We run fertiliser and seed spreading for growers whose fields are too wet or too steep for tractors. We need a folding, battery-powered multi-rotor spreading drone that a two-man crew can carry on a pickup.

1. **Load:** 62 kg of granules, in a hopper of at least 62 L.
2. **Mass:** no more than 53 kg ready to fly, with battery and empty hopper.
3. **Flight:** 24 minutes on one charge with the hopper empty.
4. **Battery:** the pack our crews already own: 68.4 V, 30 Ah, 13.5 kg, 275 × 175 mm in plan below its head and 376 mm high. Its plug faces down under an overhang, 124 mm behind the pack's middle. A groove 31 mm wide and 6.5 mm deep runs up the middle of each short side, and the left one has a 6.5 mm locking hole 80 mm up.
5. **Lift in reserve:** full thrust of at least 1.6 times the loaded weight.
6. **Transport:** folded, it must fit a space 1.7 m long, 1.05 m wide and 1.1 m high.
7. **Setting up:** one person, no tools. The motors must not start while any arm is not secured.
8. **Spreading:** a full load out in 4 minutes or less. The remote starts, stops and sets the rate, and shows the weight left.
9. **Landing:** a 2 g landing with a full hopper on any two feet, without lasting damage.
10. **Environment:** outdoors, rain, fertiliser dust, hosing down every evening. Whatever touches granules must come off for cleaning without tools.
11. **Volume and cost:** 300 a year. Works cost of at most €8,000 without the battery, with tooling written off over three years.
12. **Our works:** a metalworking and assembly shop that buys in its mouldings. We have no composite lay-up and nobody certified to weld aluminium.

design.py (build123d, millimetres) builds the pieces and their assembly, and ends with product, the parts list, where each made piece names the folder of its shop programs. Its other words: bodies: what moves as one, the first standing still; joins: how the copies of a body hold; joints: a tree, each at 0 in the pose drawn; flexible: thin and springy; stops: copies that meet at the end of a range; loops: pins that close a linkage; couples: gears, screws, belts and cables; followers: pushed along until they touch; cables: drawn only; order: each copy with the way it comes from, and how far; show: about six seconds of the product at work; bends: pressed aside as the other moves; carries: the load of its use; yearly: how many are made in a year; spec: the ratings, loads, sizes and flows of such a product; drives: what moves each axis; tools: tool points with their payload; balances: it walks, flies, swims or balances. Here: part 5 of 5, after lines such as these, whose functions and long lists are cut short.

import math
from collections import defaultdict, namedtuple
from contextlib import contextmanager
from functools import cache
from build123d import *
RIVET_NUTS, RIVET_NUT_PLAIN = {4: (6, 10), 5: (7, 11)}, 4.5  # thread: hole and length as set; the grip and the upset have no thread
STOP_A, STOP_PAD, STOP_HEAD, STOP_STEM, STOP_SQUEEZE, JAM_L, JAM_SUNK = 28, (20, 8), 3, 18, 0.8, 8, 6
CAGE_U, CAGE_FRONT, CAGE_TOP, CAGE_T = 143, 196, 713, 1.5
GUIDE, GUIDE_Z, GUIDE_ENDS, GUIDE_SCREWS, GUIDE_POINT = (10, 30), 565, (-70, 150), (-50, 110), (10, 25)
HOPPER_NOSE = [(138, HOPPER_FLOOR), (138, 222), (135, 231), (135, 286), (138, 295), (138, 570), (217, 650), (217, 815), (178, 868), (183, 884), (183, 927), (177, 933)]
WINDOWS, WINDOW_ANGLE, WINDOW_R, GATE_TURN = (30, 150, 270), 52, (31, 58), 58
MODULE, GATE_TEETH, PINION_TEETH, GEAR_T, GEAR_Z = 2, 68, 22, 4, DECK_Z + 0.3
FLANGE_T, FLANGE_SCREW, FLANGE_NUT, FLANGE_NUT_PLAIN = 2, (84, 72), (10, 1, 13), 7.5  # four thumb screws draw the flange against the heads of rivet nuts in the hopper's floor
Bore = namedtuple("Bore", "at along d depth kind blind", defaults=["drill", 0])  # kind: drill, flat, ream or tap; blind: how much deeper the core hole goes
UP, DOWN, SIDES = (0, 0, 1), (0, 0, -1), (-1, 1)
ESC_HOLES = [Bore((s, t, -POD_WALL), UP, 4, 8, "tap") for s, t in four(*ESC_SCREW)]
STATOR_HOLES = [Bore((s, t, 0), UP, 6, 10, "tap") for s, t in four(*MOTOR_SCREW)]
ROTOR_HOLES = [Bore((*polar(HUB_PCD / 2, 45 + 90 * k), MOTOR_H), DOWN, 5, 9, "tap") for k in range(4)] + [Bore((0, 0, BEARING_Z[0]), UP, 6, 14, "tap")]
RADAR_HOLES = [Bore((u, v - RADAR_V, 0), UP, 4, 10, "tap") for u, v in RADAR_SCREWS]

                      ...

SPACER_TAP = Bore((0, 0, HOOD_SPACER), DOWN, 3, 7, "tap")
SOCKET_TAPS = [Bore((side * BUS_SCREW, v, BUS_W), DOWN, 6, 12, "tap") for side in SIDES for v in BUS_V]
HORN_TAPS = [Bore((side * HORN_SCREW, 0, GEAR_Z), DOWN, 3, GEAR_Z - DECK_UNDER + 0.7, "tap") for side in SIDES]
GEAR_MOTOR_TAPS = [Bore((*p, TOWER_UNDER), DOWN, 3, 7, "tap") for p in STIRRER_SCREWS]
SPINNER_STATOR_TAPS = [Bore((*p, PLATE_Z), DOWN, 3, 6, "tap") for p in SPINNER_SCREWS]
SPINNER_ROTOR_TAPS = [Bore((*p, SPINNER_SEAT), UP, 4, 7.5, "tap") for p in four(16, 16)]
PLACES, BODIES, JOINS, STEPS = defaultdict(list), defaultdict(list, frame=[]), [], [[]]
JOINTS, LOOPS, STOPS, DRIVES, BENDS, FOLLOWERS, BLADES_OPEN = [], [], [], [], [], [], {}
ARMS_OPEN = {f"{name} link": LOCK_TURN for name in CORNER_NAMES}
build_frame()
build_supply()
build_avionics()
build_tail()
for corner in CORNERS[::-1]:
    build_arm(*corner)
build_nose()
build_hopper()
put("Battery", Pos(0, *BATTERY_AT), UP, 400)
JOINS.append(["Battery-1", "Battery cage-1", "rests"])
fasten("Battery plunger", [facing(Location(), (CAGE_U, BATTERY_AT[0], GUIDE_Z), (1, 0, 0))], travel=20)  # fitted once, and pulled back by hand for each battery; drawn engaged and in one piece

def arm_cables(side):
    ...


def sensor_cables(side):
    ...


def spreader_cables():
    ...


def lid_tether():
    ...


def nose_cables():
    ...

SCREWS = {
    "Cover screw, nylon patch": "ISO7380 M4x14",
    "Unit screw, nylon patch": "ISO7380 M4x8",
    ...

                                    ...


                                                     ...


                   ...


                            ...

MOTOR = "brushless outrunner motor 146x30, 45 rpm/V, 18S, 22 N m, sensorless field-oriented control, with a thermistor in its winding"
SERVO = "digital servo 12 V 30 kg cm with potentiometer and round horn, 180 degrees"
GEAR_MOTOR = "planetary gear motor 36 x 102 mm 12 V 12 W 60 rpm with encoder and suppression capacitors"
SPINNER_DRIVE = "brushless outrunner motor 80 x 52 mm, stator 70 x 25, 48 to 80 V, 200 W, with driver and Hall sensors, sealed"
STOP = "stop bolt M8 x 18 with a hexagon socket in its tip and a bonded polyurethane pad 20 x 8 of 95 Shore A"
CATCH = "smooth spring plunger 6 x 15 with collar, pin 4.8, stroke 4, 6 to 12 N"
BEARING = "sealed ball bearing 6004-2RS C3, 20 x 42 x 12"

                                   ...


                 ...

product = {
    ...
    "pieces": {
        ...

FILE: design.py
        "Lock link": made("lock_link", "aluminium 6061-T6", "#1c1c1e anodised"),
        "Motor saddle": made("motor_saddle", "aluminium 6063-T6", "#1c1c1e anodised"),
        "Saddle cap": made("saddle_cap", "aluminium 6063-T6", "#1c1c1e anodised"),
        "Controller bracket": made("controller_bracket", "aluminium 5052-H32", "#1c1c1e anodised"),
        "Pod tub": made("pod_tub", "PA6-GF30", "#232325 plastic"),
        "Pod cowl": made("pod_cowl", "PA6-GF30", "#232325 plastic"),
        "Blade hub": made("blade_hub", "aluminium 7075-T6", "#1c1c1e anodised"),
        "Blade plate": made("blade_plate", "aluminium 7075-T6", "#1c1c1e anodised"),
        "Blade sleeve": made("blade_sleeve", "stainless steel 303", "stainless steel"),
        "Nose cover": made("nose_cover", "ASA", "#9b9b9d plastic"),
        "Rear cover": made("rear_cover", "ASA", "#8d8d8f plastic"),
        "Lamp bezel": made("lamp_bezel", "ASA", "#2c2c2e plastic"),
        "Radar plate": made("radar_plate", "aluminium 5052-H32", "aluminium"),
        "Radar bracket": made("radar_bracket", "PA6-GF30", "#232325 plastic"),
        "Avionics tray": made("avionics_tray", "aluminium 5052-H32", "#1c1c1e anodised"),
        "Hub board": made("hub_board", "FR4", "green plastic"),
        "Hub tub": made("hub_tub", "TPU", "black rubber"),
        "Hub hood": made("hub_hood", "TPU", "black rubber"),
        "Nose rib": made("nose_rib", "aluminium 6061-T6", "#1c1c1e anodised"),
        "Nose web": made("nose_web", "aluminium 5052-H32", "#1c1c1e anodised"),
        "Spreader board": made("spreader_board", "FR4", "green plastic"),
        "Battery cage": made("battery_cage", "aluminium 5052-H32", "#8a8886 paint"),
        "Cage stay": made("cage_stay", "aluminium 5052-H32", "#1c1c1e anodised"),
        "Cage hanger": made("cage_hanger", "aluminium 5052-H32", "#1c1c1e anodised"),
        "Battery guide": made("battery_guide", "acetal (POM)", "black plastic"),
        "Bus bar": made("bus_bar", "copper", "tin"),
        "Hopper": made("hopper", "HDPE", "#f4f4f2 plastic"),
        "Hopper funnel": made("hopper_funnel", "ASA", "#f4f4f2 plastic"),
        "Lid": made("lid", "ASA", "#e9e9e9 plastic"),
        "Lid seal": made("lid_seal", "TPE", "#1a1a1a rubber"),
        "Spreader neck": made("spreader_neck", "PA6-GF30", "#1c1c1e plastic"),
        "Spreader flange": made("spreader_flange", "aluminium 5052-H32", "#1c1c1e anodised"),
        "Neck gasket": made("neck_gasket", "foam", "black rubber"),
        "Motor plate": made("motor_plate", "aluminium 5052-H32", "#1c1c1e anodised"),
        "Floor bar": made("floor_bar", "aluminium 6063-T6", "#1c1c1e anodised"),
        "Funnel seal": made("funnel_seal", "foam", "black rubber"),
        "Gate wiper": made("gate_wiper", "felt", "grey felt"),
        "Gate": made("gate", "acetal (POM)", "white plastic"),
        "Gate pinion": made("gate_pinion", "stainless steel 304", "stainless steel"),
        "Stirrer": made("stirrer", "stainless steel 304", "stainless steel"),
        "Spinner": made("spinner", "PA6-GF30", "#1c1c1e plastic"),
        "Spreader guard": made("spreader_guard", "PA6-GF30", "#1c1c1e plastic"),
        "Beam spacer": made("beam_spacer", "aluminium 6061-T6", "#1c1c1e anodised"),
        "Arm tube": unit("carbon fibre tube 60 x 56 x 935, cut and drilled to order", "carbon fibre", "#2e2e30 plastic", 520),
        "Motor stator": unit(MOTOR, "aluminium", "#1c1c1e paint", 1630, tapped(STATOR_HOLES)),
        "Motor rotor": unit(MOTOR, "aluminium", "#2a2a2c paint", 900, tapped(ROTOR_HOLES)),
        "Speed controller": unit("speed controller 18S 81 V 200 A, CAN, motor temperature input, finned case, with keyed sockets and plugs for its supply and its motor", "aluminium", "#232325 paint", 330, tapped(ESC_HOLES)),
        "Blade CCW": unit("folding propeller blade 54 x 20 in, chord 124, 57 kg a pair at 2400 rpm, CCW", "carbon-filled nylon", "#2a2a2c plastic", 270),
        "Blade CW": unit("folding propeller blade 54 x 20 in, chord 124, 57 kg a pair at 2400 rpm, CW", "carbon-filled nylon", "#2a2a2c plastic", 270),
        "Lock sensor": unit("inductive proximity switch 6.5 x 16, PNP, 2 mm range on any metal, 5 V, IP67", "stainless steel", "black plastic", 3),
        "Stop bolt": unit(STOP, "stainless steel", "blackened steel", 14, neck(8, 1.25, STOP_STEM)),
        "Lock buffer": unit(STOP, "polyurethane rubber", "black rubber", 3),
        "Catch case": unit(CATCH, "stainless steel", "stainless steel", 1.5),
        "Catch pin": unit(CATCH, "stainless steel", "stainless steel", 1),
        "Cable roller": unit("nylon roller 30 x 33, bore 12.2, rounded edges", "PA6", "black plastic", 22),
        "Load cell": unit("double-ended beam load cell 150 kg, 1000 ohm, potted, IP67", "aluminium", "aluminium", 80),
        "Lamp": unit("LED spot lamp 12 V 3 W, M12 neck", "aluminium", "#dff3f5 plastic", 12, neck(12, 1, 14)),
        "Camera": unit("FPV camera 12 V 2 W, M12 neck", "aluminium", "#2c2c2e plastic", 25, neck(12, 1, 14)),
        "Radar base": unit("360 degree radar 12 V 8 W", "aluminium", "#e2e2e2 paint", 260, tapped(RADAR_HOLES)),
        "Radome": unit("360 degree radar 12 V 8 W", "PC", "#3e3e40 plastic", 140),
        "Front radar": unit("obstacle radar 12 V 3 W, CAN", "PC", "#303032 plastic", 160),
        "Antenna": unit("combined RTK and 2.4 GHz link antenna with two leads, M12 neck", "ASA", "#a9a9ab plastic", 50, neck(12, 1, 12)),
        "Flight controller": unit("flight controller 12 V 6 W with damped IMU, RTK receiver and compass, sealed", "aluminium", "aluminium", 240, tapped(unit_holes("Flight controller"))),
        "Converter": unit("DC-DC converter 40-90 V to 12 V 10 A, sealed", "aluminium", "#1c1c1e paint", 190, tapped(unit_holes("Converter"))),
        "Flight converter": unit("DC-DC converter 40-90 V to 12 V 3 A, sealed", "aluminium", "#1c1c1e paint", 70, tapped(unit_holes("Flight converter"))),
        "Radio": unit("radio link 2.4 GHz 12 V 4 W, four coaxial sockets for diversity", "PC", "#1c1c1e paint", 80, tapped(unit_holes("Radio"))),
        "Link aerial": unit("flat dipole antenna 2.4 GHz 60 x 14, self-adhesive, with coaxial lead and plug", "FR4", "black plastic", 3),
        "Payload socket": unit("hybrid panel socket 6 poles 100 V 8 A, M12 neck, with its plug", "brass", "black plastic", 25, neck(12, 1, 12)),
        "Battery": unit("lithium battery 18S 68.4 V 30 Ah 2052 Wh with switch, fuse, precharge, protection, thermistor and isolated CAN for cell volts, current and temperature", "PC", "#77767a plastic", 13500),
        "Battery socket": unit("blind-mate battery socket 2 poles 400 A, 650 A for 30 s, and 4 signal pins, insert floating 2 mm, with fused outlets of 10 A and 3 A", "PA6-GF30", "black plastic", 320, tapped(SOCKET_TAPS)),
        "Cable lug": unit("ring lug 10 mm2 M5", "copper", "tin", 6),
        "Gate servo": unit(SERVO, "aluminium", "black plastic", 70),
        "Servo shaft": unit(SERVO, "steel", "steel", 6, tapped(HORN_TAPS)),
        "Stirrer motor": unit(GEAR_MOTOR, "steel", "steel", 390, tapped(GEAR_MOTOR_TAPS)),
        "Stirrer shaft": unit(GEAR_MOTOR, "stainless steel", "stainless steel", 12),
        "Spinner stator": unit(SPINNER_DRIVE, "aluminium", "#1c1c1e paint", 450, tapped(SPINNER_STATOR_TAPS)),
        "Spinner rotor": unit(SPINNER_DRIVE, "aluminium", "#1c1c1e paint", 250, tapped(SPINNER_ROTOR_TAPS)),
        "Latch thumb screw": thumb_screw(5, 12, 12),
        "Spreader thumb screw": thumb_screw(5, 20, 13),
        "Hood thumb screw": thumb_screw(3, 8, 4),
        "Rivet nut M4": unit("blind rivet nut M4, knurled, flush head", "stainless steel", "stainless steel", 1.2, tapped([Bore((0, 0, -RIVET_NUT_PLAIN), DOWN, 4, RIVET_NUTS[4][1] - RIVET_NUT_PLAIN)])),
        "Rivet nut M5": unit("blind rivet nut M5, knurled, flush head", "stainless steel", "stainless steel", 1.7, tapped([Bore((0, 0, -RIVET_NUT_PLAIN), DOWN, 5, RIVET_NUTS[5][1] - RIVET_NUT_PLAIN)])),
        "Floor nut": unit("blind rivet nut M5, knurled, flat head, grip 3 to 6", "stainless steel", "stainless steel", 2.5, tapped([Bore((0, 0, FLANGE_NUT[1] - FLANGE_NUT_PLAIN), DOWN, 5, FLANGE_NUT[1] + FLANGE_NUT[2] - FLANGE_NUT_PLAIN)])),
        "Root dowel": {"bought": "ISO2338 8x16"},
        "Hood spacer": unit("hexagon spacer M3 x 30, male and female", "stainless steel", "stainless steel", 5, neck(3, 0.5, 6) + tapped([SPACER_TAP])),
        "Window trim": unit("edge trim for 2.5 mm walls, 100 long", "rubber EPDM", "black rubber", 2),
        "Slot trim": unit("edge trim for 2.5 mm walls, 112 long", "rubber EPDM", "black rubber", 2),
        "Crossbeam trim": unit("edge trim for 2 mm walls, 69 long", "rubber EPDM", "black rubber", 2),
        "Battery plunger": unit("index plunger M8, pin 5 with a bevelled nose, stroke 6", "stainless steel", "black plastic", 22, neck(8, 1.25, CAGE_T + GUIDE[0] - 0.5)),
        "Horn seal": {"bought": "ORING 19x2"},
        "Stirrer seal": {"bought": "ORING 8x1.5"},
        "Blanking screw": {"bought": "ISO7380 M4x10"},
        "Eye bolt": unit("eye bolt M4 x 12 with collar", "stainless steel", "stainless steel", 6, neck(4, 0.7, 12)),
        "Set screw, thread lock": {"bought": "ISO4026 M5x8"},
        "Jam screw, thread lock": {"bought": "ISO4026 M8x8", "finish": "blackened steel"},
        "Blade washer": unit("PTFE thrust washer 12 x 28 x 1", "PTFE", "black plastic", 1),
        "Shaft washer": unit("large washer 6.4 x 25 x 1.5", "stainless steel", "stainless steel", 5),
        "Bearing outer ring": unit(BEARING, "bearing steel", "steel", 47),
        "Bearing inner ring": unit(BEARING, "bearing steel", "steel", 22),
        "Wave washer": unit("wave spring washer 13 x 24 x 0.5, three waves, 1.0 high when free", "stainless spring steel", "stainless steel", 1.3) | {"flexible": True},
        "Washer M8": {"bought": "ISO7089 M8"},
        "Pin clip": {"bought": "DIN6799 8"},
        "Lock nut M4": {"bought": "ISO10511 M4"},
        "Lead clamp": unit("split sealing insert 26 x 23 with collar, for leads of 6, 6, 4 and 3", "rubber EPDM", "black rubber", 12),
        "Lead liner": unit("flanged plastic bush 30 x 34 x 37, flange 42 x 2, mouths rounded", "PA6", "black plastic", 9),
        "Tube plug": unit("ribbed end plug for 60 x 2 tube, with a 26 mm hole", "LDPE", "black plastic", 10),
        "Grommet": unit("grommet 14 x 8 for 2 mm sheet", "rubber EPDM", "black rubber", 1),
        "Lock nut M5": {"bought": "ISO7040 M5"},
        "Thin nut M12x1": {"bought": "ISO4035 M12x1"},
        "Thin nut M12x1.5": {"bought": "ISO4035 M12x1.5"},
        "Clinch nut": {"bought": "CLINCH M5"},
        "Standoff": {"bought": "STANDOFF M3x8"},
        "Cable gland": {"bought": "GLAND M12"},
        **{name: {"bought": size, "finish": "blackened steel"} for name, size in SCREWS.items()},  # coated with black zinc flake against fertiliser
    },
    "bodies": dict(BODIES),
    "joins": JOINS,
    "joints": JOINTS,
    "loops": LOOPS,
    "stops": STOPS,
    "bends": BENDS,
    "followers": FOLLOWERS,
    "couples": [{"follows": "gate", "drive": "gate servo", "ratio": -PINION_TEETH / GATE_TEETH, "between": ["Gate-1", "Gate pinion-1"]}],
    "drives": DRIVES,
    "tools": [{"on": "Hopper-1", "at": [0, -HOPPER_NOSE[5][0], HOPPER_NOSE[5][1]], "payload_kg": 62}],
    "balances": True,
    "carries": [{"on": ["Hopper-1"], "newtons": 610}],
    # Rails
    #   68.4 V, 235 A at loaded hover and 630 A at peak: battery (its own switch, fuse and precharge), socket, two bus bars, two 10 mm2 leads to each speed controller's plug
    #     the two poles lie inside the bought plug and socket and are not drawn
    #   68.4 V, 3 A: one fused outlet of the socket to the flight converter
    #   68.4 V, 10 A: the other to the converter, and on through the payload socket to the spinner's motor
    #   12 V, 3 A, flight: flight converter to the hub board, and through a diode to flight controller and radio; a second diode backs it up from the service rail
    #   12 V, 10 A, service: converter to the hub board, and through a fuse each to the payload socket, the radars and camera, the lamps and the 5 V regulator
    #   5 V, 0.1 A: the hub's regulator to lock switches, load cells and their logic; 3.3 V on the spreader board
    # Drives
    #   each rotor motor: three phase leads and its thermistor's to a plug on its speed controller, which a five-core lead joins to the hub; the motors have a CAN bus of their own
    #   stirrer, gate servo and the spinner's speed signal: the spreader board, fed through the payload socket and the gland, on the radars' CAN bus
    # Inputs
    #   four switches that sense the shut locks: the arm's five-core lead to the hub, whose CMOS AND gate must be high before the flight controller arms
    #   four load cells: the hub's converter; two RTK antennas: flight controller; the stop is on the remote, and cuts the motors through the radio
    #   the radio's four aerials: one in each rear post and one behind each side of the nose, by coaxial leads
    #   the battery's charge, cell volts, current and temperature: the socket's four signal pins and a lead to the hub, on the radars' CAN bus
    "cables": [*(cable for side in SIDES for cable in arm_cables(side) + sensor_cables(side)), *nose_cables(), *spreader_cables(), lid_tether()],
    "order": STEPS[0],
    "show": [
        *({"move": {joint: value for joint, value in ARMS_OPEN.items() if joint.startswith(end)}, "seconds": 1.2} for end in ("rear", "front")),  # shown as with the tail uphill: on a slope the uphill arms open first
        {"move": BLADES_OPEN, "seconds": 1},
        {"move": spin(1) | {"spinner": 360, "stirrer": 45}, "seconds": 1},
        {"light": True, "move": spin(5) | {"spinner": 1800, "stirrer": 360, "gate servo": -GATE_TURN * GATE_TEETH / PINION_TEETH}, "seconds": 2.5, "steady": True},
    ],
    "spec": {"grams": 53000, "volts": 68.4, "run_hours": 0.4, "use": "outdoor, vehicle", "rpm": 1760},
}
